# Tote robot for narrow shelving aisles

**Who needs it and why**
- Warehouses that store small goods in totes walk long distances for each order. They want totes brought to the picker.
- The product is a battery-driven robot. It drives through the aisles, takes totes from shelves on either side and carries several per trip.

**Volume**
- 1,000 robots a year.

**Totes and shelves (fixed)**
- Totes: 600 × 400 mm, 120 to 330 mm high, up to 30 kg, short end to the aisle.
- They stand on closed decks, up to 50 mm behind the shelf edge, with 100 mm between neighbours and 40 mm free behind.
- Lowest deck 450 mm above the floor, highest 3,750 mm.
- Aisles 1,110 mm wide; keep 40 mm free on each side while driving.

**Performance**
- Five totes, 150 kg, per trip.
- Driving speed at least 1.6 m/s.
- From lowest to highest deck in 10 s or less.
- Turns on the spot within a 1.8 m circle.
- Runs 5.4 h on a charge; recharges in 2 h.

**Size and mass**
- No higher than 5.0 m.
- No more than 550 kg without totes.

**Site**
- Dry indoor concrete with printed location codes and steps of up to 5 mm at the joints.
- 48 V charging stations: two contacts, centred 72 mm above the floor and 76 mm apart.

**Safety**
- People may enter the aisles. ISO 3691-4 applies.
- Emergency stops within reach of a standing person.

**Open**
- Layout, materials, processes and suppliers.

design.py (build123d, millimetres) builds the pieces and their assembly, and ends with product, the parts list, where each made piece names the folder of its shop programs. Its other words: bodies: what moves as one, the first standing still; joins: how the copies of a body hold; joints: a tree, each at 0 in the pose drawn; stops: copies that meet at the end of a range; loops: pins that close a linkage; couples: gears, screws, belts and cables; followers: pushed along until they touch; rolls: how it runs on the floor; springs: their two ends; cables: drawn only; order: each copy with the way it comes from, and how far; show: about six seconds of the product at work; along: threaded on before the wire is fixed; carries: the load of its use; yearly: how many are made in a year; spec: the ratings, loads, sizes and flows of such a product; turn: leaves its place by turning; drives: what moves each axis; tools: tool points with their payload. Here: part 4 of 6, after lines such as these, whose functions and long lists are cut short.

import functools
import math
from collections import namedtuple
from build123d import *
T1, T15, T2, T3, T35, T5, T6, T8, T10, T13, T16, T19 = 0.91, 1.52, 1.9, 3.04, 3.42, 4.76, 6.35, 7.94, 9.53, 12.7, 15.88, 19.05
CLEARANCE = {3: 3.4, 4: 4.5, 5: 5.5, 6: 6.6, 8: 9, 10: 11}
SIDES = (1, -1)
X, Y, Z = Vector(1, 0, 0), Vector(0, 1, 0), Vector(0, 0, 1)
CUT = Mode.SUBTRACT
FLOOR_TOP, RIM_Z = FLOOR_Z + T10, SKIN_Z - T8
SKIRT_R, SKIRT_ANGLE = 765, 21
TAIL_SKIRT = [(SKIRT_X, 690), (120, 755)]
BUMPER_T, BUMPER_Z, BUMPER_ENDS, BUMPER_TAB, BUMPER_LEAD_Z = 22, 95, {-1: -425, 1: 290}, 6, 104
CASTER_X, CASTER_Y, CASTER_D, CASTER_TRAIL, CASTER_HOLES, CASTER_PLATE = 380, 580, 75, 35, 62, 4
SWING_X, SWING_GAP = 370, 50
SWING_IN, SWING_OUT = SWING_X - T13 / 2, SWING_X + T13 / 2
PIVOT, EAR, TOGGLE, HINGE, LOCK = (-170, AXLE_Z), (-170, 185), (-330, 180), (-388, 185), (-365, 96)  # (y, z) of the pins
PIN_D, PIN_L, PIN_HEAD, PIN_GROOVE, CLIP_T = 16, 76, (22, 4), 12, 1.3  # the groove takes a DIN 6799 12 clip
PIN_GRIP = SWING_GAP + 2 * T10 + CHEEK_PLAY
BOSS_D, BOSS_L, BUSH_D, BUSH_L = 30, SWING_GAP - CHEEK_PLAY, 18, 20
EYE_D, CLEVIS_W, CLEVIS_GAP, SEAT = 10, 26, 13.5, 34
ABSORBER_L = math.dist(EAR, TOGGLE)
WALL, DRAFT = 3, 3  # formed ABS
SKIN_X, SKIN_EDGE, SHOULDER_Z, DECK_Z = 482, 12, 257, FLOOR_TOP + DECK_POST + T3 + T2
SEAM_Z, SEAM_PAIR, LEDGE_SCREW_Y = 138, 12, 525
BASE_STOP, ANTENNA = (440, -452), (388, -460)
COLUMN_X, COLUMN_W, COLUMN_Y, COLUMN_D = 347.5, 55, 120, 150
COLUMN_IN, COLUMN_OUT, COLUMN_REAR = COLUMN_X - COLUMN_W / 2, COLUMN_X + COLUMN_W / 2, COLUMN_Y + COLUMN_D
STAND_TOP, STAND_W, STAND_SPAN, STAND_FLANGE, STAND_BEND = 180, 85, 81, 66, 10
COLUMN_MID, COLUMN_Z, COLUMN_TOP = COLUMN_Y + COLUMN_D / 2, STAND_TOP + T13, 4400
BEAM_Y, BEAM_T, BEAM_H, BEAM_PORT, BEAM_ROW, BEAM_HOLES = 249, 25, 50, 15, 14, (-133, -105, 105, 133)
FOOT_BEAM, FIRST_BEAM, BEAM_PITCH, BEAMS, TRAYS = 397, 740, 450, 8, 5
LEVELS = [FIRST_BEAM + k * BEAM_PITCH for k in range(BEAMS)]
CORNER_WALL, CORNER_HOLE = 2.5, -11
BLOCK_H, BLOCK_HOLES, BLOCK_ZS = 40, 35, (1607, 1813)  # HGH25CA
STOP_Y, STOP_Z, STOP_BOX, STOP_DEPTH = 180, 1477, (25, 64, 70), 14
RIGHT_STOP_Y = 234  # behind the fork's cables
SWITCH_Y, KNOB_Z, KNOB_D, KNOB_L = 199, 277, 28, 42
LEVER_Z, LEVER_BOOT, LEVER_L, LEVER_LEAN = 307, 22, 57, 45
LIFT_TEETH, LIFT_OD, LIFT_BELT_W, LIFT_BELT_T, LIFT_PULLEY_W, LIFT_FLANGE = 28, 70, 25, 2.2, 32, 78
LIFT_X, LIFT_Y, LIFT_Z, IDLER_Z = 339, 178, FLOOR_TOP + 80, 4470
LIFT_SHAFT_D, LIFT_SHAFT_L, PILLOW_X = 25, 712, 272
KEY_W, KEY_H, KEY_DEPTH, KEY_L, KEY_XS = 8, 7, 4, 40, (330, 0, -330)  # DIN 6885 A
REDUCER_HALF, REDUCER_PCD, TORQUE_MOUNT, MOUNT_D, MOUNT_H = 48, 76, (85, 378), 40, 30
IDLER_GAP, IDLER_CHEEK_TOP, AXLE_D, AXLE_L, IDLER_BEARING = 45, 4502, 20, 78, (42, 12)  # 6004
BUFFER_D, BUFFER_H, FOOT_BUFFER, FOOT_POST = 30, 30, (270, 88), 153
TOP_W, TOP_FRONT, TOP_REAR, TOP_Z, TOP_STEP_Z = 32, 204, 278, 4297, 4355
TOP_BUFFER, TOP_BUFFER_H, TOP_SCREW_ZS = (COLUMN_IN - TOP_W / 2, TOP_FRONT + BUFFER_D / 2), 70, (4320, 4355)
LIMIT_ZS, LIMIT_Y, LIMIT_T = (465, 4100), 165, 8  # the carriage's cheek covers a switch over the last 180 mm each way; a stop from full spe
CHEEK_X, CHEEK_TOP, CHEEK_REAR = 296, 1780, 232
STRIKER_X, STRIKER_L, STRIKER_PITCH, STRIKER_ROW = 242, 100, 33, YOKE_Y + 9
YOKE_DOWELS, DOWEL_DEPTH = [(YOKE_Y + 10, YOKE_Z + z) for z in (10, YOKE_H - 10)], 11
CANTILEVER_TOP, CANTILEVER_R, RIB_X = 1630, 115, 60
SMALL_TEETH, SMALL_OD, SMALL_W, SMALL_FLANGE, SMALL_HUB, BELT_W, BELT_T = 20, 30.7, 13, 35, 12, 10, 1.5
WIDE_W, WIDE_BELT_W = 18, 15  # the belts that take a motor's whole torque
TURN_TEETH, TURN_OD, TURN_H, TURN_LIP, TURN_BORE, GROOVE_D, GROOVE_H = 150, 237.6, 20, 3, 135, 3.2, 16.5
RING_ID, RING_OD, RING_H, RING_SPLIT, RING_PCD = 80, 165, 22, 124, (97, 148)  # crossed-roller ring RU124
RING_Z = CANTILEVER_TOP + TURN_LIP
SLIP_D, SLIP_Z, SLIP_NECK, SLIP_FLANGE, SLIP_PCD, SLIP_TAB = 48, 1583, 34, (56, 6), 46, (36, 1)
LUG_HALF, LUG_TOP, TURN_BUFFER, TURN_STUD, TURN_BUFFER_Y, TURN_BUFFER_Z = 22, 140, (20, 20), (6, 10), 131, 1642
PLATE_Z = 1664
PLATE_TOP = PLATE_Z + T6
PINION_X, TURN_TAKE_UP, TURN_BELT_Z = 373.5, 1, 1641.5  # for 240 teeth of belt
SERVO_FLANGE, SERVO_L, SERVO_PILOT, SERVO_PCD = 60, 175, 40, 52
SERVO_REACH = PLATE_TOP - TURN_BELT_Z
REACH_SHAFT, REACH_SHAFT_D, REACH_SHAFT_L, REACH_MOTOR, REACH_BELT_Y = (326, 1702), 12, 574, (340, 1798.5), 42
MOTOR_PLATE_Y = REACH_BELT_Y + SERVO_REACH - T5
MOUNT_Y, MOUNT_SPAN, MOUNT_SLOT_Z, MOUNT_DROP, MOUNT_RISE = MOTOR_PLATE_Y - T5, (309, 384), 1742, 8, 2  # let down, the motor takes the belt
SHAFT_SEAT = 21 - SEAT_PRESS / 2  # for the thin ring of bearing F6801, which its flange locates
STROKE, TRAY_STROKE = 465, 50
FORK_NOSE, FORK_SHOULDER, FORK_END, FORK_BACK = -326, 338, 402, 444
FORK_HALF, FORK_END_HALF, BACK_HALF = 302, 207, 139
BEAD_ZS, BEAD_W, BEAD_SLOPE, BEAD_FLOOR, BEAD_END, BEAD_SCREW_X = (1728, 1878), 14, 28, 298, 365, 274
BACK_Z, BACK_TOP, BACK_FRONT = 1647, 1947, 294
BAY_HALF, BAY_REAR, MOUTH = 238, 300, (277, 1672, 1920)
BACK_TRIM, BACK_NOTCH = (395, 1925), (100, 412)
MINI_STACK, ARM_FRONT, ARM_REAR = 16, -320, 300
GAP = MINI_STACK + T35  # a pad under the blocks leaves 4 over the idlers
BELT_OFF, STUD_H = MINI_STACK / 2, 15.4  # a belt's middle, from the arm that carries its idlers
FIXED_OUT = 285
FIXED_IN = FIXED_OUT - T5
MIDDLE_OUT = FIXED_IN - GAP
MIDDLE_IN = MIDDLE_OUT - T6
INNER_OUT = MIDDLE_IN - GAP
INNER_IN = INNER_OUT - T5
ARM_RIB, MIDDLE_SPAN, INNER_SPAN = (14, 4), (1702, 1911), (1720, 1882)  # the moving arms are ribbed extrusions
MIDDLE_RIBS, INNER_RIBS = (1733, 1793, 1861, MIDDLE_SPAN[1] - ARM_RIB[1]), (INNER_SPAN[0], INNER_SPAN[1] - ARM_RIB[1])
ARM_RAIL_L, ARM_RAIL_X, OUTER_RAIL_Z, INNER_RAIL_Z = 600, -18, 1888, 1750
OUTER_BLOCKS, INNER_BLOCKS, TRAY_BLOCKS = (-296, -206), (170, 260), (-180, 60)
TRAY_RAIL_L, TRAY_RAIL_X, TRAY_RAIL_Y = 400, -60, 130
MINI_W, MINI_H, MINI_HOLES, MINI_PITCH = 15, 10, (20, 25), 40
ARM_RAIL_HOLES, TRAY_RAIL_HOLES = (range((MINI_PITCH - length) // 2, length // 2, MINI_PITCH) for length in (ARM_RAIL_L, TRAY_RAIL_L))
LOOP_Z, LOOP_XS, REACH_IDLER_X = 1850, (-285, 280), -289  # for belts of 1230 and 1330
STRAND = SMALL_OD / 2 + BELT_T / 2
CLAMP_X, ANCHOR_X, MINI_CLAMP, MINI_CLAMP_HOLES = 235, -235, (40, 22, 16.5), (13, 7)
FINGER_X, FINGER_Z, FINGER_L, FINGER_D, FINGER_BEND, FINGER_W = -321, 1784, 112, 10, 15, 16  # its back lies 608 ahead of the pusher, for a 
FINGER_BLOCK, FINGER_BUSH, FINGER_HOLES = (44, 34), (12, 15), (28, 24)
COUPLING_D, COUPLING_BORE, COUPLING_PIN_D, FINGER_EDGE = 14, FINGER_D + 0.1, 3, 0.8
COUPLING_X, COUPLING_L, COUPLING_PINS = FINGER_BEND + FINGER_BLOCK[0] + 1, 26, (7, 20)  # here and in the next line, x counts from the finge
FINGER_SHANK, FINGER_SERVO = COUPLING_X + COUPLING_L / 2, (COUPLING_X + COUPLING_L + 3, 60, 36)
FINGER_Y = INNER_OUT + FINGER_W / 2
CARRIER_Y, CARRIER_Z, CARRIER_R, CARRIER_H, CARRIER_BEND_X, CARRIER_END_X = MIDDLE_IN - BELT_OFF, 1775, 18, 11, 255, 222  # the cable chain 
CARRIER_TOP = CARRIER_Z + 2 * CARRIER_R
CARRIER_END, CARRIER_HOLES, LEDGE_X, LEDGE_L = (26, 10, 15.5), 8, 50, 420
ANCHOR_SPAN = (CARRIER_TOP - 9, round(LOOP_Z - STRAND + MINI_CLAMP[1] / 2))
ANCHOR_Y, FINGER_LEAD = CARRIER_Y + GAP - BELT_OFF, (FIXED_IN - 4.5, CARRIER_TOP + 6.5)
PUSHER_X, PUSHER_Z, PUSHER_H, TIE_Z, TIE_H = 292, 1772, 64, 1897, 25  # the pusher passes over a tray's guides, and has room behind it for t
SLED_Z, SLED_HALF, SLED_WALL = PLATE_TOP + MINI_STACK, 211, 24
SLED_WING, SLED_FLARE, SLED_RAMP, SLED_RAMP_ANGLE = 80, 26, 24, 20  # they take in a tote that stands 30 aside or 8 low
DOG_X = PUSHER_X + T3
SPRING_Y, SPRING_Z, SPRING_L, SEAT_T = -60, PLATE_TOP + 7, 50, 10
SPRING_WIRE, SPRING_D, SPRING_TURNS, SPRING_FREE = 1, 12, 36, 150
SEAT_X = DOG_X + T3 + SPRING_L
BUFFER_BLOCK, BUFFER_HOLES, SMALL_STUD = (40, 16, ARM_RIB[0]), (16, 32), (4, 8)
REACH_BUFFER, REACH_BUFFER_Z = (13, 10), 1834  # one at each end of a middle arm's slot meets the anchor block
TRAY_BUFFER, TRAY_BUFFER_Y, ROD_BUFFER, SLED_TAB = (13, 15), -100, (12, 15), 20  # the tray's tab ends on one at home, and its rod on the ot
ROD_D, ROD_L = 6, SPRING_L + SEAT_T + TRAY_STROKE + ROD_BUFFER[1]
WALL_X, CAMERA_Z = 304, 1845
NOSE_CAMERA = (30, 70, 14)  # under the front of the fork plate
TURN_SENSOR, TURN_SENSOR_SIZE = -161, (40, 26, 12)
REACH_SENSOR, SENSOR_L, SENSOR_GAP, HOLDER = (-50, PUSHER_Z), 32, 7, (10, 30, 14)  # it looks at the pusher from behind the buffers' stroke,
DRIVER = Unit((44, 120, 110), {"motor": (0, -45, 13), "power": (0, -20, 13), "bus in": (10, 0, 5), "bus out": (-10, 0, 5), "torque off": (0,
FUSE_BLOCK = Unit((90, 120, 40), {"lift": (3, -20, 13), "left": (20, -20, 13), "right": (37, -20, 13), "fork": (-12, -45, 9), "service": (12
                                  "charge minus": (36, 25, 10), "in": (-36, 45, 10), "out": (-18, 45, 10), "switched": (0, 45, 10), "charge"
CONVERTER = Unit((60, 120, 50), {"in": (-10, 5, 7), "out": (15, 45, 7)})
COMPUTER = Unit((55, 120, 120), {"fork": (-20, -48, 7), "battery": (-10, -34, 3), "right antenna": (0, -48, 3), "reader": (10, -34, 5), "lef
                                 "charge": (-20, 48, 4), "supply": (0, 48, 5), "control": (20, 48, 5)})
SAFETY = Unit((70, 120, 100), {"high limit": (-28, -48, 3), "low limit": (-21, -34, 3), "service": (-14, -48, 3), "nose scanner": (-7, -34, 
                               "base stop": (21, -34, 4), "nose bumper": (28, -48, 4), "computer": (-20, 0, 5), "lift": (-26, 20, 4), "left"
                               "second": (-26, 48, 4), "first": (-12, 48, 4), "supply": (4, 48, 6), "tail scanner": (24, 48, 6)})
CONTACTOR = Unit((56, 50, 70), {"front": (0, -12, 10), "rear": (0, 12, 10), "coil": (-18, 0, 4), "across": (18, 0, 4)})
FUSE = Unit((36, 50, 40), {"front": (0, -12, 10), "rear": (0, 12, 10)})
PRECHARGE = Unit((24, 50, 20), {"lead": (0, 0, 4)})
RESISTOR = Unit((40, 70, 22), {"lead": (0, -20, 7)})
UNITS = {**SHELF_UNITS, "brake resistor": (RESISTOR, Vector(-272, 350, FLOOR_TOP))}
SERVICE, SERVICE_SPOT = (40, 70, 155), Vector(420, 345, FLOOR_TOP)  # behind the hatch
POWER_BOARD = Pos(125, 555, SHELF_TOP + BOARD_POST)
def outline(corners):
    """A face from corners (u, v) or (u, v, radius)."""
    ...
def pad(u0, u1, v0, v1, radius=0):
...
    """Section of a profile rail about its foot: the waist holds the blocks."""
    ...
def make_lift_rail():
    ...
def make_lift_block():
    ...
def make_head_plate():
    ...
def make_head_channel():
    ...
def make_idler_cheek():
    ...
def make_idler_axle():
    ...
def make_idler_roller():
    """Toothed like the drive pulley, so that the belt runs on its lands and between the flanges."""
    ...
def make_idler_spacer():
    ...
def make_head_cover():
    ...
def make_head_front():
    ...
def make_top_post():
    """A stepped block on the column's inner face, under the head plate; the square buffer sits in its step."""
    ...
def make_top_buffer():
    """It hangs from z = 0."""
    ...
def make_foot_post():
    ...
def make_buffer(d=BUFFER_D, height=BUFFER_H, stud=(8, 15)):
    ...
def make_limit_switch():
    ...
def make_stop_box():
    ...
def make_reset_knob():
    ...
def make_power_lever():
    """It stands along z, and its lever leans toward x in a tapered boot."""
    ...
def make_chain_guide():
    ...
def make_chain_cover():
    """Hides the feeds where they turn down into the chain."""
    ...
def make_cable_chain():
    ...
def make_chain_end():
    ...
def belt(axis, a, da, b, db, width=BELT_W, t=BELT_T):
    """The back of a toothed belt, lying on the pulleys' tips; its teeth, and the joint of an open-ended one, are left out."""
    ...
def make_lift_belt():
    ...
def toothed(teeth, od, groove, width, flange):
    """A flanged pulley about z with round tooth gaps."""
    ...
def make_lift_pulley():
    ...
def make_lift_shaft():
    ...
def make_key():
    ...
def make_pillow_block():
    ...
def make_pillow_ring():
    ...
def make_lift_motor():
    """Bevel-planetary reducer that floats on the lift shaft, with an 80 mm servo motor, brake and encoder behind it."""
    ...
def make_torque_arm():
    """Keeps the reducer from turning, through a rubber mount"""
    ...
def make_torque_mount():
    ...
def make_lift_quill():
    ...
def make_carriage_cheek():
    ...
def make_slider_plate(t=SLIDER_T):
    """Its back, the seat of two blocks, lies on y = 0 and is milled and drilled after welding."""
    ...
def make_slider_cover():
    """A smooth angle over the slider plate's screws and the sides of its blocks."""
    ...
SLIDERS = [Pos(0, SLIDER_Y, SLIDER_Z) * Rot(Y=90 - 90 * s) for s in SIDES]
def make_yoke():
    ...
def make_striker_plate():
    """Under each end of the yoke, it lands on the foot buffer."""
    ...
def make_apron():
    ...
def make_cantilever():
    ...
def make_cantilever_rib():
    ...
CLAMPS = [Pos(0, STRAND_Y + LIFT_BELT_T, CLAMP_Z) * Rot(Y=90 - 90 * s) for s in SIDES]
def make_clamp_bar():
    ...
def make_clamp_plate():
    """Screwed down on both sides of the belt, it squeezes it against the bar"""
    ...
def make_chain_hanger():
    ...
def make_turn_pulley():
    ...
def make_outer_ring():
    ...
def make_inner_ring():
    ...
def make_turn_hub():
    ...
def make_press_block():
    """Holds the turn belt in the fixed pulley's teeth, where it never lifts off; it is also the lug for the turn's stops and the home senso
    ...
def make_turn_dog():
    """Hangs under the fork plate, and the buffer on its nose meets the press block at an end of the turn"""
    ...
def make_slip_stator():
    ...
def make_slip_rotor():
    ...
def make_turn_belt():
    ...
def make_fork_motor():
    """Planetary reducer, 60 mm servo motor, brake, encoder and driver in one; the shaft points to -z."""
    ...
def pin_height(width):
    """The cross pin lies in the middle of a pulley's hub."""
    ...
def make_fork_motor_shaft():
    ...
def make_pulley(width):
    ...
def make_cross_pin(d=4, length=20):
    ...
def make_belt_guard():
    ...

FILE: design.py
def make_turn_sensor():
    l, w, h = TURN_SENSOR_SIZE
    with BuildPart() as sensor:
        block(TURN_SENSOR, TURN_SENSOR + l, -w / 2, w / 2, PLATE_Z - h, PLATE_Z, radius=2)
        clear(TURN_SENSOR_SCREWS)
    return sensor.part


# ---------------------------------------------------------------- fork

def make_fork_plate():
    with BuildPart() as plate:
        prism("z", outline([(x, y, r) for s in SIDES for x, y, r in [(ARM_FRONT, s * 284, 6), (340, s * 284, 6), (388, s * 210, 6), (388, s * 126, 4), (420, s * 70, 20)][::s]]), PLATE_Z, PLATE_TOP)
        rod("z", [(0, 0)], SLIP_NECK + 0.3, PLATE_Z, PLATE_TOP, CUT)
        for (x, y), w in [((0, 0), SERVO_PILOT + 0.2), *((p, CLEARANCE[5]) for p in circle(4, SERVO_PCD, 45))]:
            prism("z", take_up(PINION_X + x, y, w, TURN_TAKE_UP), PLATE_Z, PLATE_TOP, CUT)
        block(-290, TURN_SENSOR, -85, 85, PLATE_Z, PLATE_TOP, CUT, radius=20)
        clear(HUB_SCREWS, MOUNT_SCREWS, ROTOR_SCREWS, NOSE_CAMERA_SCREWS, TRAY_STOP_SCREWS)
        tap(GUARD_SCREWS, ARM_SCREWS, WALL_SCREWS, SEAT_SCREWS, TRAY_RAIL_SCREWS, DOG_SCREWS, TURN_SENSOR_SCREWS)
    return plate.part


def fixed_arm(side):
    with BuildPart() as arm:
        prism("x", strip([(side * y, z) for y, z in [(222, PLATE_TOP), (FIXED_OUT, PLATE_TOP), (FIXED_OUT, roof_z(FIXED_OUT)), (BAY_HALF + 4, roof_z(BAY_HALF + 4))][::side]], T5, 7.2), ARM_FRONT, 342)
        block(ARM_REAR - 15, 342, -FIXED_OUT, FIXED_OUT, TIE_Z - 13, BACK_TOP, CUT)
        block(ARM_REAR, 342, -FIXED_OUT, FIXED_OUT, PLATE_Z, PLATE_TOP + 13, CUT)
        for x in (-120, 20):
            prism("y", pad(x, x + 120, 1745, 1855, 20), -FIXED_OUT, FIXED_OUT, CUT)
        rod("y", [REACH_SHAFT], SHAFT_SEAT, -FIXED_OUT, FIXED_OUT, CUT)
        rod("y", [(x, FINGER_LEAD[1] + k * 6) for x in (-160, 10, 170, 290) for k in SIDES], 4.5, -FIXED_OUT, FIXED_OUT, CUT)  # for the ties of the finger's lead
        prism("y", take_up(REACH_IDLER_X, REACH_SHAFT[1], CLEARANCE[6]), -FIXED_OUT, FIXED_OUT, CUT)
        clear(ARM_SCREWS, OUTER_BLOCK_SCREWS, ANCHOR_SCREWS)
        tap(BEAD_POSTS, ROOF_SCREWS)
    return arm.part


def make_rear_fixed_arm():
    return fixed_arm(1)


def make_front_fixed_arm():
    return fixed_arm(-1)


def arm_section(side, inside, t, span, ribs):
    """In (y, z): a web with ribs on its outer face, which keep the arm from splaying as it pulls; ribs gives their undersides."""
    (bottom, top), (high, thick), out = span, ARM_RIB, inside + t
    face = [(y, z, 1) for rib in ribs for y, z in ((out, rib), (out + high, rib), (out + high, rib + thick), (out, rib + thick))]
    face = face[1:] if ribs[0] == bottom else [(out, bottom, 1), *face]
    return [(side * y, z, r) for y, z, r in [(inside, top, 1), (inside, bottom, 1), *face[:-1]]]


def middle_profile(side):
    return arm_section(side, MIDDLE_IN, T6, MIDDLE_SPAN, MIDDLE_RIBS)


def middle_slots():
    """In (x, z): the long one, through which the anchor and the finger's lead reach, and the front idler's."""
    return pad(ANCHOR_X - 37, ANCHOR_X + STROKE + 24, ANCHOR_SPAN[0] - 2, ANCHOR_SPAN[1] + 2, 4), take_up(LOOP_XS[0], LOOP_Z, CLEARANCE[6])


def middle_arm(side):
    with BuildPart() as arm:
        prism("x", outline(middle_profile(side)), ARM_FRONT, ARM_REAR + 1)
        for window in middle_slots():
            prism("y", window, side * MIDDLE_IN, side * MIDDLE_OUT, CUT)
        clear(LOOP_IDLER_SCREWS, MIDDLE_CLAMP_SCREWS)
        countersink(REACH_STOP_SCREWS)
        tap(OUTER_RAIL_SCREWS, INNER_RAIL_SCREWS, TIE_SCREWS, CARRIER_LEDGE_SCREWS)
    return arm.part


def make_rear_middle_arm():
    return middle_arm(1)


def make_front_middle_arm():
    return middle_arm(-1)


def inner_profile(side):
    return arm_section(side, INNER_IN, T5, INNER_SPAN, INNER_RIBS)


def inner_arm(side):
    """The finger swings past its front end."""
    with BuildPart() as arm:
        prism("x", outline(inner_profile(side)), FINGER_X + 12, PUSHER_X + 2)
        clear(INNER_BLOCK_SCREWS, INNER_CLAMP_SCREWS, SERVO_SCREWS, FINGER_SCREWS, CARRIER_SCREWS)
        tap(PUSHER_SCREWS)
    return arm.part


def make_rear_inner_arm():
    return inner_arm(1)


def make_front_inner_arm():
    return inner_arm(-1)


def make_block_pad():
    """Lies under the two blocks of a rail"""
    half = (OUTER_BLOCKS[1] - OUTER_BLOCKS[0]) / 2
    with BuildPart() as spacer:
        block(-half - 16, half + 16, -16, 16, 0, T35, radius=2)
        rod("z", [(s * half + u, v) for s in SIDES for u, v in corners(*MINI_HOLES)], CLEARANCE[3], 0, T35, CUT)
    return spacer.part

def make_carrier_ledge():
    """The lower run of a finger's cable chain glides on it, clear of rail and blocks"""
    floor = CARRIER_Z - CARRIER_H / 2 - T15
    with BuildPart() as ledge:
        prism("x", strip([(-15, floor), (0, floor), (0, ANCHOR_SPAN[0] - 5)], T15), -LEDGE_L / 2, LEDGE_L / 2)
        clear(CARRIER_LEDGE_SCREWS, frame=LEDGES[0])
    return ledge.part


def make_carrier_end():
    """End link of a finger's cable chain; its back lies on z = 0."""
    l, w, h = CARRIER_END
    with BuildPart() as link:
        block(-l / 2, l / 2, -w / 2, w / 2, 0, h, radius=1)
        rod("x", [(0, GAP - BELT_OFF)], 5, -l, l, CUT)
        rod("z", [(k * CARRIER_HOLES, 0) for k in SIDES], 3, 0, 8.5, CUT)
    return link.part


LEDGES = [Pos(LEDGE_X) * Rot(Z=90 - 90 * s) * Pos(0, MIDDLE_IN) for s in SIDES]


def make_arm_tie():
    """Joins the middle sections; it lies no further forward than the pusher, so that a tall tote clears it."""
    with BuildPart() as tie:
        prism("z", strip([(PUSHER_X - 37, -MIDDLE_IN), (DOG_X, -MIDDLE_IN), (DOG_X, MIDDLE_IN), (PUSHER_X - 37, MIDDLE_IN)], T3), TIE_Z - TIE_H / 2, TIE_Z + TIE_H / 2)
        clear(TIE_SCREWS)
    return tie.part


def make_pusher():
    with BuildPart() as pusher:
        prism("z", strip([(PUSHER_X - 17, -INNER_IN), (DOG_X, -INNER_IN), (DOG_X, INNER_IN), (PUSHER_X - 17, INNER_IN)], T3), PUSHER_Z - PUSHER_H / 2, PUSHER_Z + PUSHER_H / 2)
        clear(PUSHER_SCREWS)
    return pusher.part


def mini_rail(length, holes):
    with BuildPart() as rail:
        prism("x", rail_profile(MINI_W, MINI_H), -length / 2, length / 2)
        rod("z", [(x, 0) for x in holes], 3.5, 0, MINI_H, CUT)
        rod("z", [(x, 0) for x in holes], 6, 5.5, MINI_H, CUT)
    return rail.part


def make_arm_rail():
    return mini_rail(ARM_RAIL_L, ARM_RAIL_HOLES)


def make_tray_rail():
    return mini_rail(TRAY_RAIL_L, TRAY_RAIL_HOLES)


def make_mini_block():
    with BuildPart() as runner:
        block(-14, 14, -16, 16, 4, MINI_STACK)
        block(-21, 21, -15.5, 15.5, 4, MINI_STACK - 0.5)  # ball returns and wipers
        prism("x", rail_profile(MINI_W, MINI_H, 0.03), -21, 21, CUT)
        rod("z", corners(*MINI_HOLES), 3, MINI_STACK - 4.5, MINI_STACK, CUT)
    return runner.part


def make_idler_stud():
    with BuildPart() as stud:
        revolved([(3, 0), (8, 0), (8, 1.3), (6, 1.3), (6, STUD_H - 0.7), (7.5, STUD_H - 0.7), (7.5, STUD_H), (3, STUD_H)])
    return stud.part


def make_idler_wheel():
    with BuildPart() as wheel:
        toothed(SMALL_TEETH, SMALL_OD, GROOVE_D, SMALL_W, SMALL_FLANGE)
        rod("z", [(0, 0)], 12.1, -SMALL_W, SMALL_W, CUT)
    return wheel.part


def make_belt_clamp():
    """Comb clamp: the belt is pushed sideways into its toothed slit; its back lies on z = 0."""
    l, w, h = MINI_CLAMP
    with BuildPart() as clamp:
        block(-l / 2, l / 2, -w / 2, w / 2, 0, h, radius=2)
        block(-l / 2, l / 2, -BELT_T / 2, BELT_T / 2, GAP - BELT_OFF - BELT_W / 2, h, CUT)
        rod("z", [(5 * k - 15, -BELT_T / 2 - 0.5) for k in range(7)], GROOVE_D, GAP - BELT_OFF - BELT_W / 2, h, CUT)
        rod("z", CLAMP_HOLES, 3, 0, 10, CUT)
    return clamp.part


def make_anchor_block():
    """Reaches through the middle arm, and holds the loop belt and the fixed end of the finger's cable chain."""
    half, length = MINI_CLAMP[0] / 2, FIXED_IN - ANCHOR_Y
    with BuildPart() as spacer:
        block(-half, half, 0, length, *ANCHOR_SPAN)
        rod("y", ANCHOR_HOLES, CLEARANCE[3], 0, length, CUT)
        rod("x", [(FINGER_LEAD[0] - ANCHOR_Y, FINGER_LEAD[1])], 5, -half, half, CUT)  # the finger's lead
    return spacer.part


def make_buffer_block():
    """Carries a buffer of the reach or of the fork tray on its end"""
    l, w, h = BUFFER_BLOCK
    with BuildPart() as holder:
        block(0, l, -w / 2, w / 2, 0, h)
        tap_blind(Screws("", CAP, *SMALL_STUD, [BUFFER_SEAT]))
        rod("z", [(x, 0) for x in BUFFER_HOLES], REACH_STOP_SCREWS.d, 0, h, CUT)
    return holder.part


def make_reach_belt():
    return belt("y", REACH_SHAFT, SMALL_OD, (REACH_IDLER_X, REACH_SHAFT[1]), SMALL_OD)


def make_loop_belt():
    return belt("y", (LOOP_XS[0], LOOP_Z), SMALL_OD, (LOOP_XS[1], LOOP_Z), SMALL_OD)


def make_motor_belt():
    return belt("y", REACH_SHAFT, SMALL_OD, REACH_MOTOR, SMALL_OD, WIDE_BELT_W)


REACH_PULLEYS = [(REACH_BELT_Y, -1, WIDE_W), (FIXED_IN - BELT_OFF, -1, SMALL_W), (BELT_OFF - FIXED_IN, 1, SMALL_W)]  # y, the way its hub points, width


def make_reach_shaft():
    with BuildPart() as shaft:
        revolve(outline(sleeve(0, REACH_SHAFT_D, -REACH_SHAFT_L / 2, REACH_SHAFT_L / 2, 0.5)), Axis.Y)
        rod("x", [(y + way * pin_height(width), 0) for y, way, width in REACH_PULLEYS], 4, -10, 10, CUT)
    return shaft.part


def make_flanged_ring():
    with BuildPart() as ring:
        revolved([(7.5, -1.1), (11.5, -1.1), (11.5, 0), (10.5, 0), (10.5, 3.9), (7.5, 3.9)])
    return ring.part


def make_motor_mount():
    """Carries the motor plate and the shaft's middle bearing; the short belt's pull would bow the bare shaft."""
    face = MOUNT_Y
    with BuildPart() as mount:
        prism("x", strip([(face, MOUNT_SLOT_Z + 14), (face, PLATE_TOP), (face + 47, PLATE_TOP)], T5), *MOUNT_SPAN)
        block(WALL_X, WALL_X + 22, 0, FORK_HALF, PLATE_Z, PLATE_TOP + 14, CUT)  # clears the foot of the wall
        rod("y", [REACH_SHAFT], SHAFT_SEAT, face, face + T5, CUT)
        tap(MOUNT_SCREWS, MOTOR_PLATE_SCREWS)
    return mount.part


def make_motor_plate():
    """Slides on the mount to fit and tension the motor belt"""
    face, r = MOTOR_PLATE_Y, CLEARANCE[MOTOR_PLATE_SCREWS.d] / 2
    with BuildPart() as plate:
        prism("y", pad(*MOUNT_SPAN, MOUNT_SLOT_Z - 14, REACH_MOTOR[1] + 32, 4), face, face + T5)
        rod("y", [REACH_MOTOR], SERVO_PILOT + 0.2, face, face + T5, CUT)
        for x in (p.position.X for p in MOTOR_PLATE_SCREWS.places):
            prism("y", pad(x - r, x + r, MOUNT_SLOT_Z - MOUNT_RISE - r, MOUNT_SLOT_Z + MOUNT_DROP + r, r), face, face + T5, CUT)
        clear(REACH_MOTOR_SCREWS)
    return plate.part


def make_finger_servo():
    start, l, h = FINGER_SERVO
    with BuildPart() as servo:
        prism("y", pad(start, start + l, -h / 2, h / 2, 3), -FINGER_W / 2, FINGER_W / 2)
        rod("x", [(0, 0)], 9.1, start, start + 9, CUT)
        rod("y", [(p.position.X - FINGER_X, p.position.Z - FINGER_Z) for p in SERVO_SCREWS.places[:2]], 3, -FINGER_W, FINGER_W, CUT)
    return servo.part


def make_servo_shaft():
    """Its slot drives the coupling's pin, and passes on neither thrust nor bending."""
    with BuildPart() as shaft:
        rod("x", [(0, 0)], 9, FINGER_SHANK + 2, FINGER_SERVO[0] + 9)
        block(FINGER_SHANK, COUPLING_X + COUPLING_PINS[1] + 4, -COUPLING_PIN_D / 2, COUPLING_PIN_D / 2, -FINGER_D, FINGER_D, CUT)
    return shaft.part


def make_finger():
    """One bent rod: the shank is its pivot, along x, and the finger stands up from it."""
    with BuildPart() as finger:
        with BuildLine(Plane.XZ):
            FilletPolyline((FINGER_SHANK, 0), (0, 0), (0, FINGER_L), radius=FINGER_BEND)
        with BuildSketch(across("x", FINGER_SHANK)):
            Circle(FINGER_D / 2)
        sweep()
        chamfer(finger.faces().filter_by(GeomType.PLANE).edges(), FINGER_EDGE)
        rod("z", [(COUPLING_X + COUPLING_PINS[0], 0)], COUPLING_PIN_D, -FINGER_D, FINGER_D, CUT)
    return finger.part


def make_finger_block():
    """Takes the tote's pull in two bushes and a thrust washer"""
    l, h = FINGER_BLOCK
    with BuildPart() as bearing:
        block(-l / 2, l / 2, -FINGER_W / 2, FINGER_W / 2, -h / 2, h / 2)
        rod("x", [(0, 0)], FINGER_BUSH[0], -l / 2, l / 2, CUT)
        rod("y", corners(*FINGER_HOLES), FINGER_SCREWS.d, -FINGER_W, FINGER_W, CUT)
    return bearing.part


def make_coupling():
    """Pinned to the finger, it is also its thrust collar"""
    with BuildPart() as coupling:
        revolved(sleeve(COUPLING_BORE, COUPLING_D, 0, COUPLING_L))
        rod("x", [(0, z) for z in COUPLING_PINS], COUPLING_PIN_D, -COUPLING_D, COUPLING_D, CUT)
    return coupling.part


def make_fork_tray():
    top, front, rear = SLED_Z + T3, ARM_FRONT + 2, DOG_X - 12
    walls, floor = front + SLED_WING + 4, SLED_HALF - 3 * T3
    with BuildPart() as tray:
        prism("x", strip(mirrored([(-SLED_HALF, SLED_Z + SLED_WALL), (-SLED_HALF, SLED_Z)]), T3), walls, rear)
        prism("y", strip([(front, SLED_Z - SLED_RAMP * math.tan(math.radians(SLED_RAMP_ANGLE))), (front + SLED_RAMP, SLED_Z), (walls, SLED_Z)], T3), -floor, floor)
        for s in SIDES:
            prism("z", strip([(front, s * (SLED_HALF + SLED_FLARE)), (front + SLED_WING, s * SLED_HALF), (walls, s * SLED_HALF)][::-s], T3), SLED_Z + 3 * T3, SLED_Z + SLED_WALL)
        prism("y", strip([(rear - 5, SLED_Z), (DOG_X + T3, SLED_Z), (DOG_X + T3, PUSHER_Z - 15)], T3), 20, 100)  # the dog that the pusher drives home
        prism("y", strip([(DOG_X + T3, PLATE_TOP + 1), (DOG_X + T3, top), (rear - 5, top)], T3), TRAY_BUFFER_Y - SLED_TAB, SPRING_Y + SLED_TAB)  # the tab for rod and buffer
        rod("x", [(SPRING_Y, SPRING_Z)], 5, DOG_X, DOG_X + T3, CUT)
        countersink(SLED_SCREWS)
    return tray.part


def make_spring_seat():
    with BuildPart() as seat:
        block(SEAT_X, SEAT_X + SEAT_T, SPRING_Y - 19, SPRING_Y + 19, PLATE_TOP, PLATE_TOP + 14)
        rod("x", [(SPRING_Y, SPRING_Z)], 6.3, SEAT_X, SEAT_X + SEAT_T, CUT)
        clear(SEAT_SCREWS)
    return seat.part


def make_tray_spring():
    return make_ring(SPRING_D - 2 * SPRING_WIRE, SPRING_D, SPRING_L)


def make_shoulder_screw():
    with BuildPart() as screw:
        revolved([(0, -9.5), (2.5, -9.5), (2.5, 0), (ROD_D / 2, 0), (ROD_D / 2, ROD_L), (5, ROD_L), (5, ROD_L + 4.5), (0, ROD_L + 4.5)])
    return screw.part


def make_fork_wall():
    with BuildPart() as wall:
        prism("y", strip([(WALL_X + 26, crown_z(WALL_X + 26)), (WALL_X, crown_z(WALL_X)), (WALL_X, PLATE_TOP), (WALL_X + 19, PLATE_TOP)], T2), -BAY_HALF, BAY_HALF)
        for s in SIDES:
            prism("x", pad(s * (BACK_HALF - 14), s * FORK_HALF, BACK_TRIM[1] - 3, BACK_TOP + 10), WALL_X, FORK_END, CUT)
        block(WALL_X, FORK_END, TRAY_BUFFER_Y - 12, 22, PLATE_Z, PLATE_TOP + 36, CUT)  # buffer, spring and cables
        rod("x", [(0, CAMERA_Z)], 30.5, WALL_X, WALL_X + T2, CUT)
        rod("x", [REACH_SENSOR], 12, WALL_X, WALL_X + T2, CUT)
        clear(WALL_SCREWS, CAMERA_SCREWS, HOLDER_SCREWS)
        clinch(POST_NUTS, BACK_NUTS)
    return wall.part


def make_camera():
    with BuildPart() as camera:
        prism("x", pad(-28, 28, CAMERA_Z - 20, CAMERA_Z + 20, 4), WALL_X + T2, WALL_X + 34)
        rod("x", [(0, CAMERA_Z)], 30, WALL_X - 2, WALL_X + T2)  # lens in its ring light
        tap(CAMERA_SCREWS, past=2)
    return camera.part


def make_nose_camera():
    """Looks out under a carried tote, at the shelf's code and the slot above it."""
    l, w, h = NOSE_CAMERA
    with BuildPart() as camera:
        block(ARM_FRONT, ARM_FRONT + l, -w / 2, w / 2, PLATE_Z - h, PLATE_Z, radius=3)
        rod("x", [(k * 16, PLATE_Z - h / 2) for k in (-1, 0, 1)], 9, ARM_FRONT, ARM_FRONT + 1, CUT)  # lenses and light
        tap(NOSE_CAMERA_SCREWS, past=2)
    return camera.part


def bay_cut():
    return outline([(FORK_NOSE - 30, 0), (BAY_REAR, 0), (BAY_REAR, BAY_HALF, 10), (FORK_NOSE - 30, BAY_HALF)])


def mouth_cut():
    y, low, high = MOUTH
    return outline([(0, low), (y, low, 6), (y, high, 6), (BAY_HALF, high, 6), (BAY_HALF, BACK_TOP + 10), (0, BACK_TOP + 10)])


def flank(side):
    with BuildPart() as cover:
        add(flank_body())
        add(flank_body(WALL, BACK_HALF - 10), mode=CUT)
        prism("z", bay_cut(), MOUTH[2], BACK_TOP + 10, CUT)
        prism("x", mouth_cut(), FORK_NOSE - 30, FORK_NOSE + 15, CUT)
        clear(BEAD_SCREWS, ROOF_SCREWS)
        if side < 0:
            mirror(about=Plane.XZ, mode=Mode.REPLACE)
    return cover.part


def make_rear_flank():
    return flank(1)


def make_front_flank():
    return flank(-1)


def back_cuts():
    """What is routed out of the back cover's sides, in (x, z), and out of its bottom, in (x, y)."""
    return (outline([(BACK_FRONT - 30, BACK_Z - 20), (BACK_TRIM[0], BACK_Z - 20), (*BACK_TRIM, 10), (BACK_FRONT - 30, BACK_TRIM[1])]),
            outline([(BACK_FRONT - 30, -BACK_NOTCH[0]), (BACK_NOTCH[1], -BACK_NOTCH[0], 10), (BACK_NOTCH[1], BACK_NOTCH[0], 10), (BACK_FRONT - 30, BACK_NOTCH[0])]))


def make_back_cover():
    sides, bottom = back_cuts()
    with BuildPart() as cover:
        add(back_body())
        add(back_body(WALL, BACK_FRONT - 10), mode=CUT)
        prism("y", sides, -FORK_HALF, FORK_HALF, CUT)
        prism("z", bottom, BACK_Z - 10, PLATE_Z, CUT)
        clear(BACK_SCREWS)
    return cover.part


def make_bead_washer():
    with BuildPart() as washer:
        prism("y", slot(-22, 22, 0, BEAD_W - 3), -T1 / 2, T1 / 2)
        rod("y", [(0, 0)], CLEARANCE[4], -T1, T1, CUT)
    return washer.part


# ---------------------------------------------------------------- places

def seated(spot, x_way, z_way):
    return Plane(Vector(spot), x_dir=Vector(x_way), z_dir=Vector(z_way)).location


TURNED = [Rot(Z=90 - 90 * s) for s in SIDES]
ABSORBER_WAY = Vector(0, EAR[0] - TOGGLE[0], EAR[1] - TOGGLE[1]).normalized()
BOSSES = [facing((s * SWING_X, *p), X) for p in (PIVOT, HINGE) for s in SIDES]
PINS = [seated((s * (SWING_X - PIN_GRIP / 2), *p), -Z, s * X) for p in (PIVOT, HINGE) for s in SIDES]
EYE_PINS = [seated((s * (SWING_X - CLEVIS_W / 2), *p), -Z, s * X) for p in (EAR, TOGGLE) for s in SIDES]
ABSORBERS = [seated((s * SWING_X, *TOGGLE), X, ABSORBER_WAY) for s in SIDES]
STOPS = [(Pos(*BASE_STOP, SHOULDER_Z), WALL), (facing((COLUMN_OUT + STOP_BOX[0], STOP_Y, STOP_Z), X), T15), (facing((-COLUMN_OUT - STOP_BOX[0], RIGHT_STOP_Y, STOP_Z), -X), T15)]
IDLERS = [seated((s * LIFT_X, LIFT_Y, IDLER_Z), Z, X) for s in SIDES]
IDLER_SEATS = [p * Pos(Z=z) for p in IDLERS for z in (-LIFT_PULLEY_W / 2, LIFT_PULLEY_W / 2 - IDLER_BEARING[1])]
FORK_MOTORS = [FORK * Pos(PINION_X, 0, PLATE_TOP), FORK * seated((REACH_MOTOR[0], REACH_BELT_Y + SERVO_REACH, REACH_MOTOR[1]), X, Y)]
PULLEYS = [*((p * Pos(Z=-SERVO_REACH), WIDE_W) for p in FORK_MOTORS), *((FORK * seated((REACH_SHAFT[0], y, REACH_SHAFT[1]), X, way * Y), width) for y, way, width in REACH_PULLEYS)]
SHAFT_BEARINGS = [FORK * facing((REACH_SHAFT[0], y, REACH_SHAFT[1]), (0, y, 0)) for y in (FIXED_IN, -FIXED_IN, MOUNT_Y)]
SENSOR_SEAT = FORK * Pos(WALL_X + T2, *REACH_SENSOR)
SMALL_IDLERS = [*(FORK * facing((REACH_IDLER_X, s * FIXED_IN, REACH_SHAFT[1]), -s * Y) for s in SIDES), *(FORK * facing((x, s * MIDDLE_IN, LOOP_Z), -s * Y) for s in SIDES for x in LOOP_XS)]
OUTER_WAYS = [FORK * seated((0, s * MIDDLE_OUT, OUTER_RAIL_Z), X, s * Y) for s in SIDES]
INNER_WAYS = [FORK * seated((0, s * MIDDLE_IN, INNER_RAIL_Z), X, -s * Y) for s in SIDES]
TRAY_WAYS = [FORK * Pos(0, s * TRAY_RAIL_Y, PLATE_TOP) for s in SIDES]
BLOCK_PADS = [p * Pos(sum(xs) / 2, 0, MINI_STACK) for ways, xs in ((OUTER_WAYS, OUTER_BLOCKS), (INNER_WAYS, INNER_BLOCKS)) for p in ways]
BELT_CLAMPS = [FORK * seated((x, s * y, z), -s * X, way * s * Y) for x, y, z, way in ((CLAMP_X, MIDDLE_OUT, REACH_SHAFT[1] + STRAND, 1), (CLAMP_X, INNER_OUT, LOOP_Z + STRAND, 1), (ANCHOR_X, ANCHOR_Y, LOOP_Z - STRAND, -1)) for s in SIDES]
CARRIER_ENDS = [FORK * seated((x, s * y, z), X, way * s * Y) for x, y, z, way in ((ANCHOR_X, ANCHOR_Y, CARRIER_TOP, -1), (CARRIER_END_X, INNER_OUT, CARRIER_Z, 1)) for s in SIDES]
FINGERS = [FORK * Pos(FINGER_X, s * FINGER_Y, FINGER_Z) for s in SIDES]
SHANKS = [p * seated((0, 0, 0), Z, X) for p in FINGERS]
TRAY_SPRING = FORK * facing((DOG_X + T3, SPRING_Y, SPRING_Z), X)
YOKE_PINS = [facing((s * (CHEEK_X - DOWEL_DEPTH), *p), s * X) for s in SIDES for p in YOKE_DOWELS]


def at(places, piece):
    return [place * piece for place in places]


def spots_of(kind):
    return [Pos(spot) for unit, spot in UNITS.values() if unit is kind]


if __name__ == "__main__":
    assembly = Compound(children=[
        Location() * make_chassis_floor(),  # Chassis floor-1
        *at(TURNED, make_side_wall()),  # Side wall
        Location() * make_nose_skirt(),  # Nose skirt-1
        Location() * make_tail_skirt(),  # Tail skirt-1
        *at([*(facing((0, y, BUMPER_LEAD_Z), (0, y, 0)) for y in (-SKIRT_R, TAIL_SKIRT[1][1])), facing((COLUMN_OUT, STOP_Y - 8, STOP_Z), X)], make_cable_bush(9)),  # Cable bush
        Location() * make_chassis_rim(),  # Chassis rim-1
        *at([Pos(0, y) * Rot(Z=90 - 90 * s) for s, y in SEAMS], make_seam_bracket()),  # Seam bracket
        *at([Pos(0, LEDGE_SCREW_Y) * p for p in TURNED], make_ledge_bracket()),  # Ledge bracket
        *at([Pos(s * SWING_X + k * (SWING_GAP + T10) / 2) for s in SIDES for k in SIDES], make_drive_cheek()),  # Drive cheek
        *at(STANDS, make_mast_stand()),  # Mast stand
        *at(STANDS, make_stand_rib()),  # Stand rib
        *at([Pos(0, COLUMN_MID + k * (STAND_SPAN + T8 / 2)) * p for p in TURNED for k in SIDES], make_stand_tie()),  # Stand tie
        *at([Pos(s * (COLUMN_X + (STAND_W - T6) / 2), COLUMN_MID) for s in SIDES], make_stand_web()),  # Stand web
        Location() * make_nose_bumper(),  # Nose bumper-1
        Location() * make_tail_bumper(),  # Tail bumper-1
        *at([Pos(*p) for p in CASTERS], make_caster_plate()),  # Caster plate
        *at([Pos(*p) for p in CASTERS], make_caster_fork()),  # Caster fork
        *at([facing((x, y + CASTER_TRAIL, CASTER_D / 2), X) for x, y in CASTERS], make_caster_wheel()),  # Caster wheel
        *at([Pos(s * SWING_X) for s in SIDES], make_swing_arm()),  # Swing arm
        *at([Pos(s * SWING_X) for s in SIDES], make_adjusting_arm()),  # Adjusting arm
        *at(BOSSES, make_arm_boss()),  # Arm boss
        *at([p * Pos(Z=z) for p in BOSSES for z in (-BOSS_L / 2, BOSS_L / 2 - BUSH_L)], make_ring(PIN_D, BUSH_D, BUSH_L)),  # Bush
        *at(PINS, make_pivot_pin()),  # Pivot pin
        *at([p * Pos(Z=PIN_GRIP) for p in PINS], make_clip(PIN_GROOVE, 23, CLIP_T)),  # Pivot clip
        *at([facing((s * SWING_OUT, *LOCK), s * X) for s in SIDES], make_lock_sleeve()),  # Lock sleeve
        *at(EYE_PINS, make_eye_pin()),  # Clevis pin
        *at([p * Pos(Z=CLEVIS_W + 0.2) for p in EYE_PINS], make_clip(8, 16, 1)),  # Clevis clip
        *at(ABSORBERS, make_absorber_body()),  # Absorber body
        *at([p * Pos(Z=ABSORBER_L) * Rot(X=180) for p in ABSORBERS], make_absorber_rod()),  # Absorber rod
        *at([p * Pos(Z=SEAT) for p in ABSORBERS], make_wheel_spring()),  # Wheel spring
        *at(TURNED, make_wheel_motor()),  # Wheel motor
        *at(TURNED, make_wheel_flange()),  # Wheel flange
        *at(TURNED, make_drive_wheel()),  # Drive wheel
        Location() * make_battery(),  # Battery-1
        Pos(Z=FLOOR_TOP) * make_code_reader(),  # Code reader-1
        Location() * make_charge_block(),  # Charge block-1
        *at(BRIDGES, make_cable_bridge()),  # Cable bridge
        Location() * make_shelf(),  # Shelf-1
        *at(spots_of(DRIVER), make_unit(DRIVER, 8)),  # Servo driver
        *at(spots_of(FUSE_BLOCK), make_unit(FUSE_BLOCK)),  # Fuse block
        *at(spots_of(CONVERTER), make_unit(CONVERTER, 4)),  # Converter
        *at(spots_of(COMPUTER), make_unit(COMPUTER, 10)),  # Computer
        *at(spots_of(SAFETY), make_unit(SAFETY)),  # Safety controller
        *at(spots_of(CONTACTOR), make_unit(CONTACTOR)),  # Contactor
        *at(spots_of(FUSE), make_unit(FUSE)),  # Main fuse
        *at(spots_of(PRECHARGE), make_unit(PRECHARGE)),  # Precharge resistor
        *at(spots_of(RESISTOR), make_unit(RESISTOR)),  # Brake resistor
        Pos(SERVICE_SPOT) * make_service_panel(),  # Service panel-1
        POWER_BOARD * make_power_board(),  # Power board-1
        Location() * make_nose_shell(),  # Nose shell-1
        Location() * make_tail_shell(),  # Tail shell-1
        Location() * make_rear_hood(),  # Rear hood-1
        Location() * make_hatch(),  # Hatch-1
        Location() * make_left_cover(),  # Left cover-1
        Location() * make_right_cover(),  # Right cover-1
        Location() * make_deck(),  # Deck-1
        Location() * make_sloped_cover(),  # Sloped cover-1
        Location() * make_left_lamp(),  # Left lamp-1
        Location() * make_right_lamp(),  # Right lamp-1
        *at(SCANNERS, make_scanner_guard()),  # Scanner guard
        *at(SCANNERS, make_scanner()),  # Scanner
        *at([Pos(s * ANTENNA[0], ANTENNA[1], SHOULDER_Z) for s in SIDES], make_antenna()),  # Antenna
        *at([p for p, _ in STOPS], make_stop_button()),  # Stop button
        *at([p for p, _ in STOPS], make_ring(22.3, 46, 2)),  # Stop collar
        *at([p * Pos(Z=-t - 5) for p, t in STOPS], make_ring(22, 30, 5)),  # Stop nut

        Location() * make_left_column(),  # Left column-1
        Location() * make_right_column(),  # Right column-1
        *at([Pos(s * COLUMN_X) for s in SIDES], make_sole_plate()),  # Sole plate
        *at(FOOT_DOWELS, make_dowel()),  # Foot dowel
        *at([Pos(s * (COLUMN_X + k * (COLUMN_W + T6) / 2)) for s in SIDES for k in SIDES], make_gusset()),  # Gusset
        Pos(0, BEAM_Y, FOOT_BEAM) * make_foot_beam(),  # Foot beam-1
        *at([Pos(0, BEAM_Y, z) for z in LEVELS], make_crossbeam()),  # Crossbeam
        *at(TRAY_PLACES, make_tray()),  # Tray
        *at(TRAY_PLACES, make_tray_bracket()),  # Tray bracket
        *at([p * q for p in TRAY_PLACES for q in CORNER_PLACES], make_tray_corner()),  # Tray corner
        *at(CORNER_STUDS, make_corner_stud()),  # Corner stud
        *at([p * Pos(Z=T2 + CORNER_WALL) for p in CORNER_STUDS], make_nut(4, 7, 3.2, 1.8)),  # Corner nut
        *at([Pos(s * COLUMN_X) for s in SIDES], make_lift_rail()),  # Lift rail
        *at([Pos(s * COLUMN_X, 0, z) for s in SIDES for z in BLOCK_ZS], make_lift_block()),  # Lift block
        Location() * make_head_plate(),  # Head plate-1
        Location() * make_head_channel(),  # Head channel-1
        *at([Pos(p.position.X) for p in TENSION_SCREWS.places], make_idler_cheek()),  # Idler cheek
        *at(IDLERS, make_idler_axle()),  # Idler axle
        *at(IDLERS, make_idler_roller()),  # Idler roller
        *at(IDLER_SEATS, make_ring(AXLE_D, 27, IDLER_BEARING[1])),  # Idler inner ring
        *at(IDLER_SEATS, make_ring(27, *IDLER_BEARING)),  # Idler outer ring
        *at([p * Rot(X=a) * Pos(Z=LIFT_PULLEY_W / 2) for p in IDLERS for a in (180, 0)], make_idler_spacer()),  # Idler spacer
        Location() * make_head_cover(),  # Head cover-1
        Location() * make_head_front(),  # Head front-1
        *at([Pos(s * TOP_BUFFER[0]) for s in SIDES], make_top_post()),  # Top post
        *at([Pos(s * TOP_BUFFER[0], TOP_BUFFER[1], TOP_STEP_Z) for s in SIDES], make_top_buffer()),  # Top buffer
        *at([Pos(s * FOOT_BUFFER[0], FOOT_BUFFER[1], FLOOR_TOP) for s in SIDES], make_foot_post()),  # Foot post
        *at([Pos(s * FOOT_BUFFER[0], FOOT_BUFFER[1], FLOOR_TOP + FOOT_POST) for s in SIDES], make_buffer()),  # Buffer
        *at([Pos(Z=z) for z in LIMIT_ZS], make_limit_switch()),  # Limit switch
        *at([Location(), Pos(0, STOP_Y + RIGHT_STOP_Y) * Rot(Z=180)], make_stop_box()),  # Stop box
        seated((COLUMN_OUT, SWITCH_Y, KNOB_Z), Z, X) * make_reset_knob(),  # Reset knob-1
        seated((COLUMN_OUT, SWITCH_Y, LEVER_Z), Z, X) * make_power_lever(),  # Power lever-1
        Location() * make_chain_guide(),  # Chain guide-1
        Location() * make_chain_cover(),  # Chain cover-1
        Location() * make_cable_chain(),  # Cable chain-1
        Location() * make_chain_end(),  # Chain end-1
        Location() * make_lift_motor(),  # Lift motor-1
        Location() * make_torque_arm(),  # Torque arm-1
        Pos(*TORQUE_MOUNT, FLOOR_TOP) * make_torque_mount(),  # Torque mount-1
        Pos(0, LIFT_Y, LIFT_Z) * make_lift_quill(),  # Lift quill-1
        Pos(0, LIFT_Y, LIFT_Z) * make_lift_shaft(),  # Lift shaft-1
        *at([Pos(x, LIFT_Y, LIFT_Z + LIFT_SHAFT_D / 2 - KEY_DEPTH) for x in KEY_XS], make_key()),  # Key
        *at([Pos(s * PILLOW_X) for s in SIDES], make_pillow_block()),  # Pillow block
        *at([Pos(s * PILLOW_X, LIFT_Y) * p * Pos(Y=-LIFT_Y) for s, p in zip(SIDES, TURNED)], make_pillow_ring()),  # Pillow ring
        *at([seated((s * LIFT_X, LIFT_Y, LIFT_Z), Z, s * X) for s in SIDES], make_lift_pulley()),  # Lift pulley
        *at([Pos(s * LIFT_X) for s in SIDES], make_lift_belt()),  # Lift belt
        *at([Pos(s * (CHEEK_X + T13 / 2)) for s in SIDES], make_carriage_cheek()),  # Carriage cheek
        *at(SLIDERS, make_slider_plate()),  # Slider plate
        *at(SLIDERS, make_slider_cover()),  # Slider cover
        Location() * make_yoke(),  # Yoke-1
        *at([Pos(s * STRIKER_X) for s in SIDES], make_striker_plate()),  # Striker plate
        *at(YOKE_PINS, make_dowel()),  # Yoke dowel
        Location() * make_apron(),  # Apron-1
        FORK * make_cantilever(),  # Cantilever-1
        *at([Pos(s * RIB_X) for s in SIDES], make_cantilever_rib()),  # Cantilever rib
        *at(CLAMPS, make_clamp_bar()),  # Clamp bar
        *at(CLAMP_PLATES, make_clamp_plate()),  # Clamp plate
        Location() * make_chain_hanger(),  # Chain hanger-1
        FORK * Pos(Z=CANTILEVER_TOP) * make_turn_pulley(),  # Turn pulley-1
        FORK * make_outer_ring(),  # Outer ring-1
        FORK * make_inner_ring(),  # Inner ring-1
        FORK * make_press_block(),  # Press block-1
        *at([FORK * p for p in DOGS], make_turn_dog()),  # Turn dog
        *at([FORK * p * facing((0, 0, TURN_BUFFER_Z), -X) for p in DOGS], make_buffer(*TURN_BUFFER, TURN_STUD)),  # Turn buffer
        FORK * make_slip_stator(),  # Slip ring stator-1
        FORK * make_slip_rotor(),  # Slip ring rotor-1
        FORK * Pos(Z=RING_Z + RING_H) * make_turn_hub(),  # Turn hub-1
        FORK * Pos(Z=TURN_BELT_Z) * make_turn_belt(),  # Turn belt-1
        FORK * make_belt_guard(),  # Belt guard-1
        FORK * make_fork_plate(),  # Fork plate-1
        *at(FORK_MOTORS, make_fork_motor()),  # Fork motor
        *at(FORK_MOTORS, make_fork_motor_shaft()),  # Fork motor shaft
        *at([p for p, _ in PULLEYS[:3]], make_pulley(WIDE_W)),  # Wide pulley
        *at([p for p, _ in PULLEYS[3:]], make_pulley(SMALL_W)),  # Small pulley
        *at([p * Pos(Z=pin_height(width)) for p, width in PULLEYS], make_cross_pin()),  # Cross pin
        FORK * make_motor_mount(),  # Motor mount-1
        FORK * make_motor_plate(),  # Motor plate-1
        FORK * Pos(REACH_SHAFT[0], 0, REACH_SHAFT[1]) * make_reach_shaft(),  # Reach shaft-1
        *at(SHAFT_BEARINGS, make_flanged_ring()),  # Shaft outer ring
        *at([p * Pos(Z=-1.1) for p in SHAFT_BEARINGS], make_ring(REACH_SHAFT_D, 15, 5)),  # Shaft inner ring
        FORK * Pos(0, REACH_BELT_Y) * make_motor_belt(),  # Motor belt-1
        *at([FORK * Pos(0, s * (FIXED_IN - BELT_OFF)) for s in SIDES], make_reach_belt()),  # Reach belt
        *at([FORK * Pos(0, s * (MIDDLE_IN - BELT_OFF)) for s in SIDES], make_loop_belt()),  # Loop belt
        *at(SMALL_IDLERS, make_idler_stud()),  # Idler stud
        *at([p * Pos(Z=BELT_OFF) for p in SMALL_IDLERS], make_idler_wheel()),  # Idler wheel
        *at(BELT_CLAMPS, make_belt_clamp()),  # Belt clamp
        *at([FORK * Pos(ANCHOR_X) * p * Pos(0, ANCHOR_Y) for p in TURNED], make_anchor_block()),  # Anchor block
        *at([FORK * p for p in (*REACH_STOPS, TRAY_STOP)], make_buffer_block()),  # Buffer block
        *at([FORK * p * BUFFER_SEAT for p in REACH_STOPS], make_buffer(*REACH_BUFFER, SMALL_STUD)),  # Reach buffer
        *at(CARRIER_ENDS, make_carrier_end()),  # Carrier end
        *at([FORK * p for p in LEDGES], make_carrier_ledge()),  # Carrier ledge
        FORK * make_rear_fixed_arm(),  # Rear fixed arm-1
        FORK * make_front_fixed_arm(),  # Front fixed arm-1
        FORK * make_rear_middle_arm(),  # Rear middle arm-1
        FORK * make_front_middle_arm(),  # Front middle arm-1
        FORK * make_rear_inner_arm(),  # Rear inner arm-1
        FORK * make_front_inner_arm(),  # Front inner arm-1
        FORK * make_arm_tie(),  # Arm tie-1
        FORK * make_pusher(),  # Pusher-1
        *at([p * Pos(ARM_RAIL_X) for p in OUTER_WAYS + INNER_WAYS], make_arm_rail()),  # Arm rail
        *at([p * Pos(x) for ways, xs in ((OUTER_WAYS, OUTER_BLOCKS), (INNER_WAYS, INNER_BLOCKS)) for p in ways for x in xs], make_mini_block()),  # Arm block
        *at(BLOCK_PADS, make_block_pad()),  # Block pad
        *at([p * Pos(TRAY_RAIL_X) for p in TRAY_WAYS], make_tray_rail()),  # Tray rail
        *at([p * Pos(x) for p in TRAY_WAYS for x in TRAY_BLOCKS], make_mini_block()),  # Tray block
        *at(FINGERS, make_finger_servo()),  # Finger servo
        *at(FINGERS, make_servo_shaft()),  # Servo shaft
        *at(FINGERS, make_finger()),  # Finger
        *at([p * Pos(FINGER_BEND + FINGER_BLOCK[0] / 2) for p in FINGERS], make_finger_block()),  # Finger block
        *at([p * Pos(Z=FINGER_BEND + z) for p in SHANKS for z in (0, FINGER_BLOCK[0] - FINGER_BUSH[1])], make_ring(FINGER_D + 0.05, *FINGER_BUSH)),  # Finger bush
        *at([p * Pos(Z=COUPLING_X - 1) for p in SHANKS], make_ring(FINGER_D + 0.2, COUPLING_D + 1, 1)),  # Finger washer
        *at([p * Pos(Z=COUPLING_X) for p in SHANKS], make_coupling()),  # Coupling
        *at([p * Pos(Z=COUPLING_X + z) for p in SHANKS for z in COUPLING_PINS], make_cross_pin(COUPLING_PIN_D, COUPLING_D)),  # Coupling pin
        FORK * make_fork_tray(),  # Fork tray-1
        FORK * make_spring_seat(),  # Spring seat-1
        TRAY_SPRING * make_tray_spring(),  # Tray spring-1
        TRAY_SPRING * make_shoulder_screw(),  # Shoulder screw-1
        TRAY_SPRING * Pos(Z=ROD_L - ROD_BUFFER[1]) * make_ring(ROD_D, *ROD_BUFFER),  # Rod buffer-1
        FORK * TRAY_STOP * BUFFER_SEAT * make_buffer(*TRAY_BUFFER, SMALL_STUD),  # Tray buffer-1
        FORK * seated((DOG_X, SPRING_Y, SPRING_Z), Y, -X) * make_nut(5, 8, 4.7, 1.5),  # Tray nut-1
        FORK * make_fork_wall(),  # Fork wall-1
        FORK * make_camera(),  # Camera-1
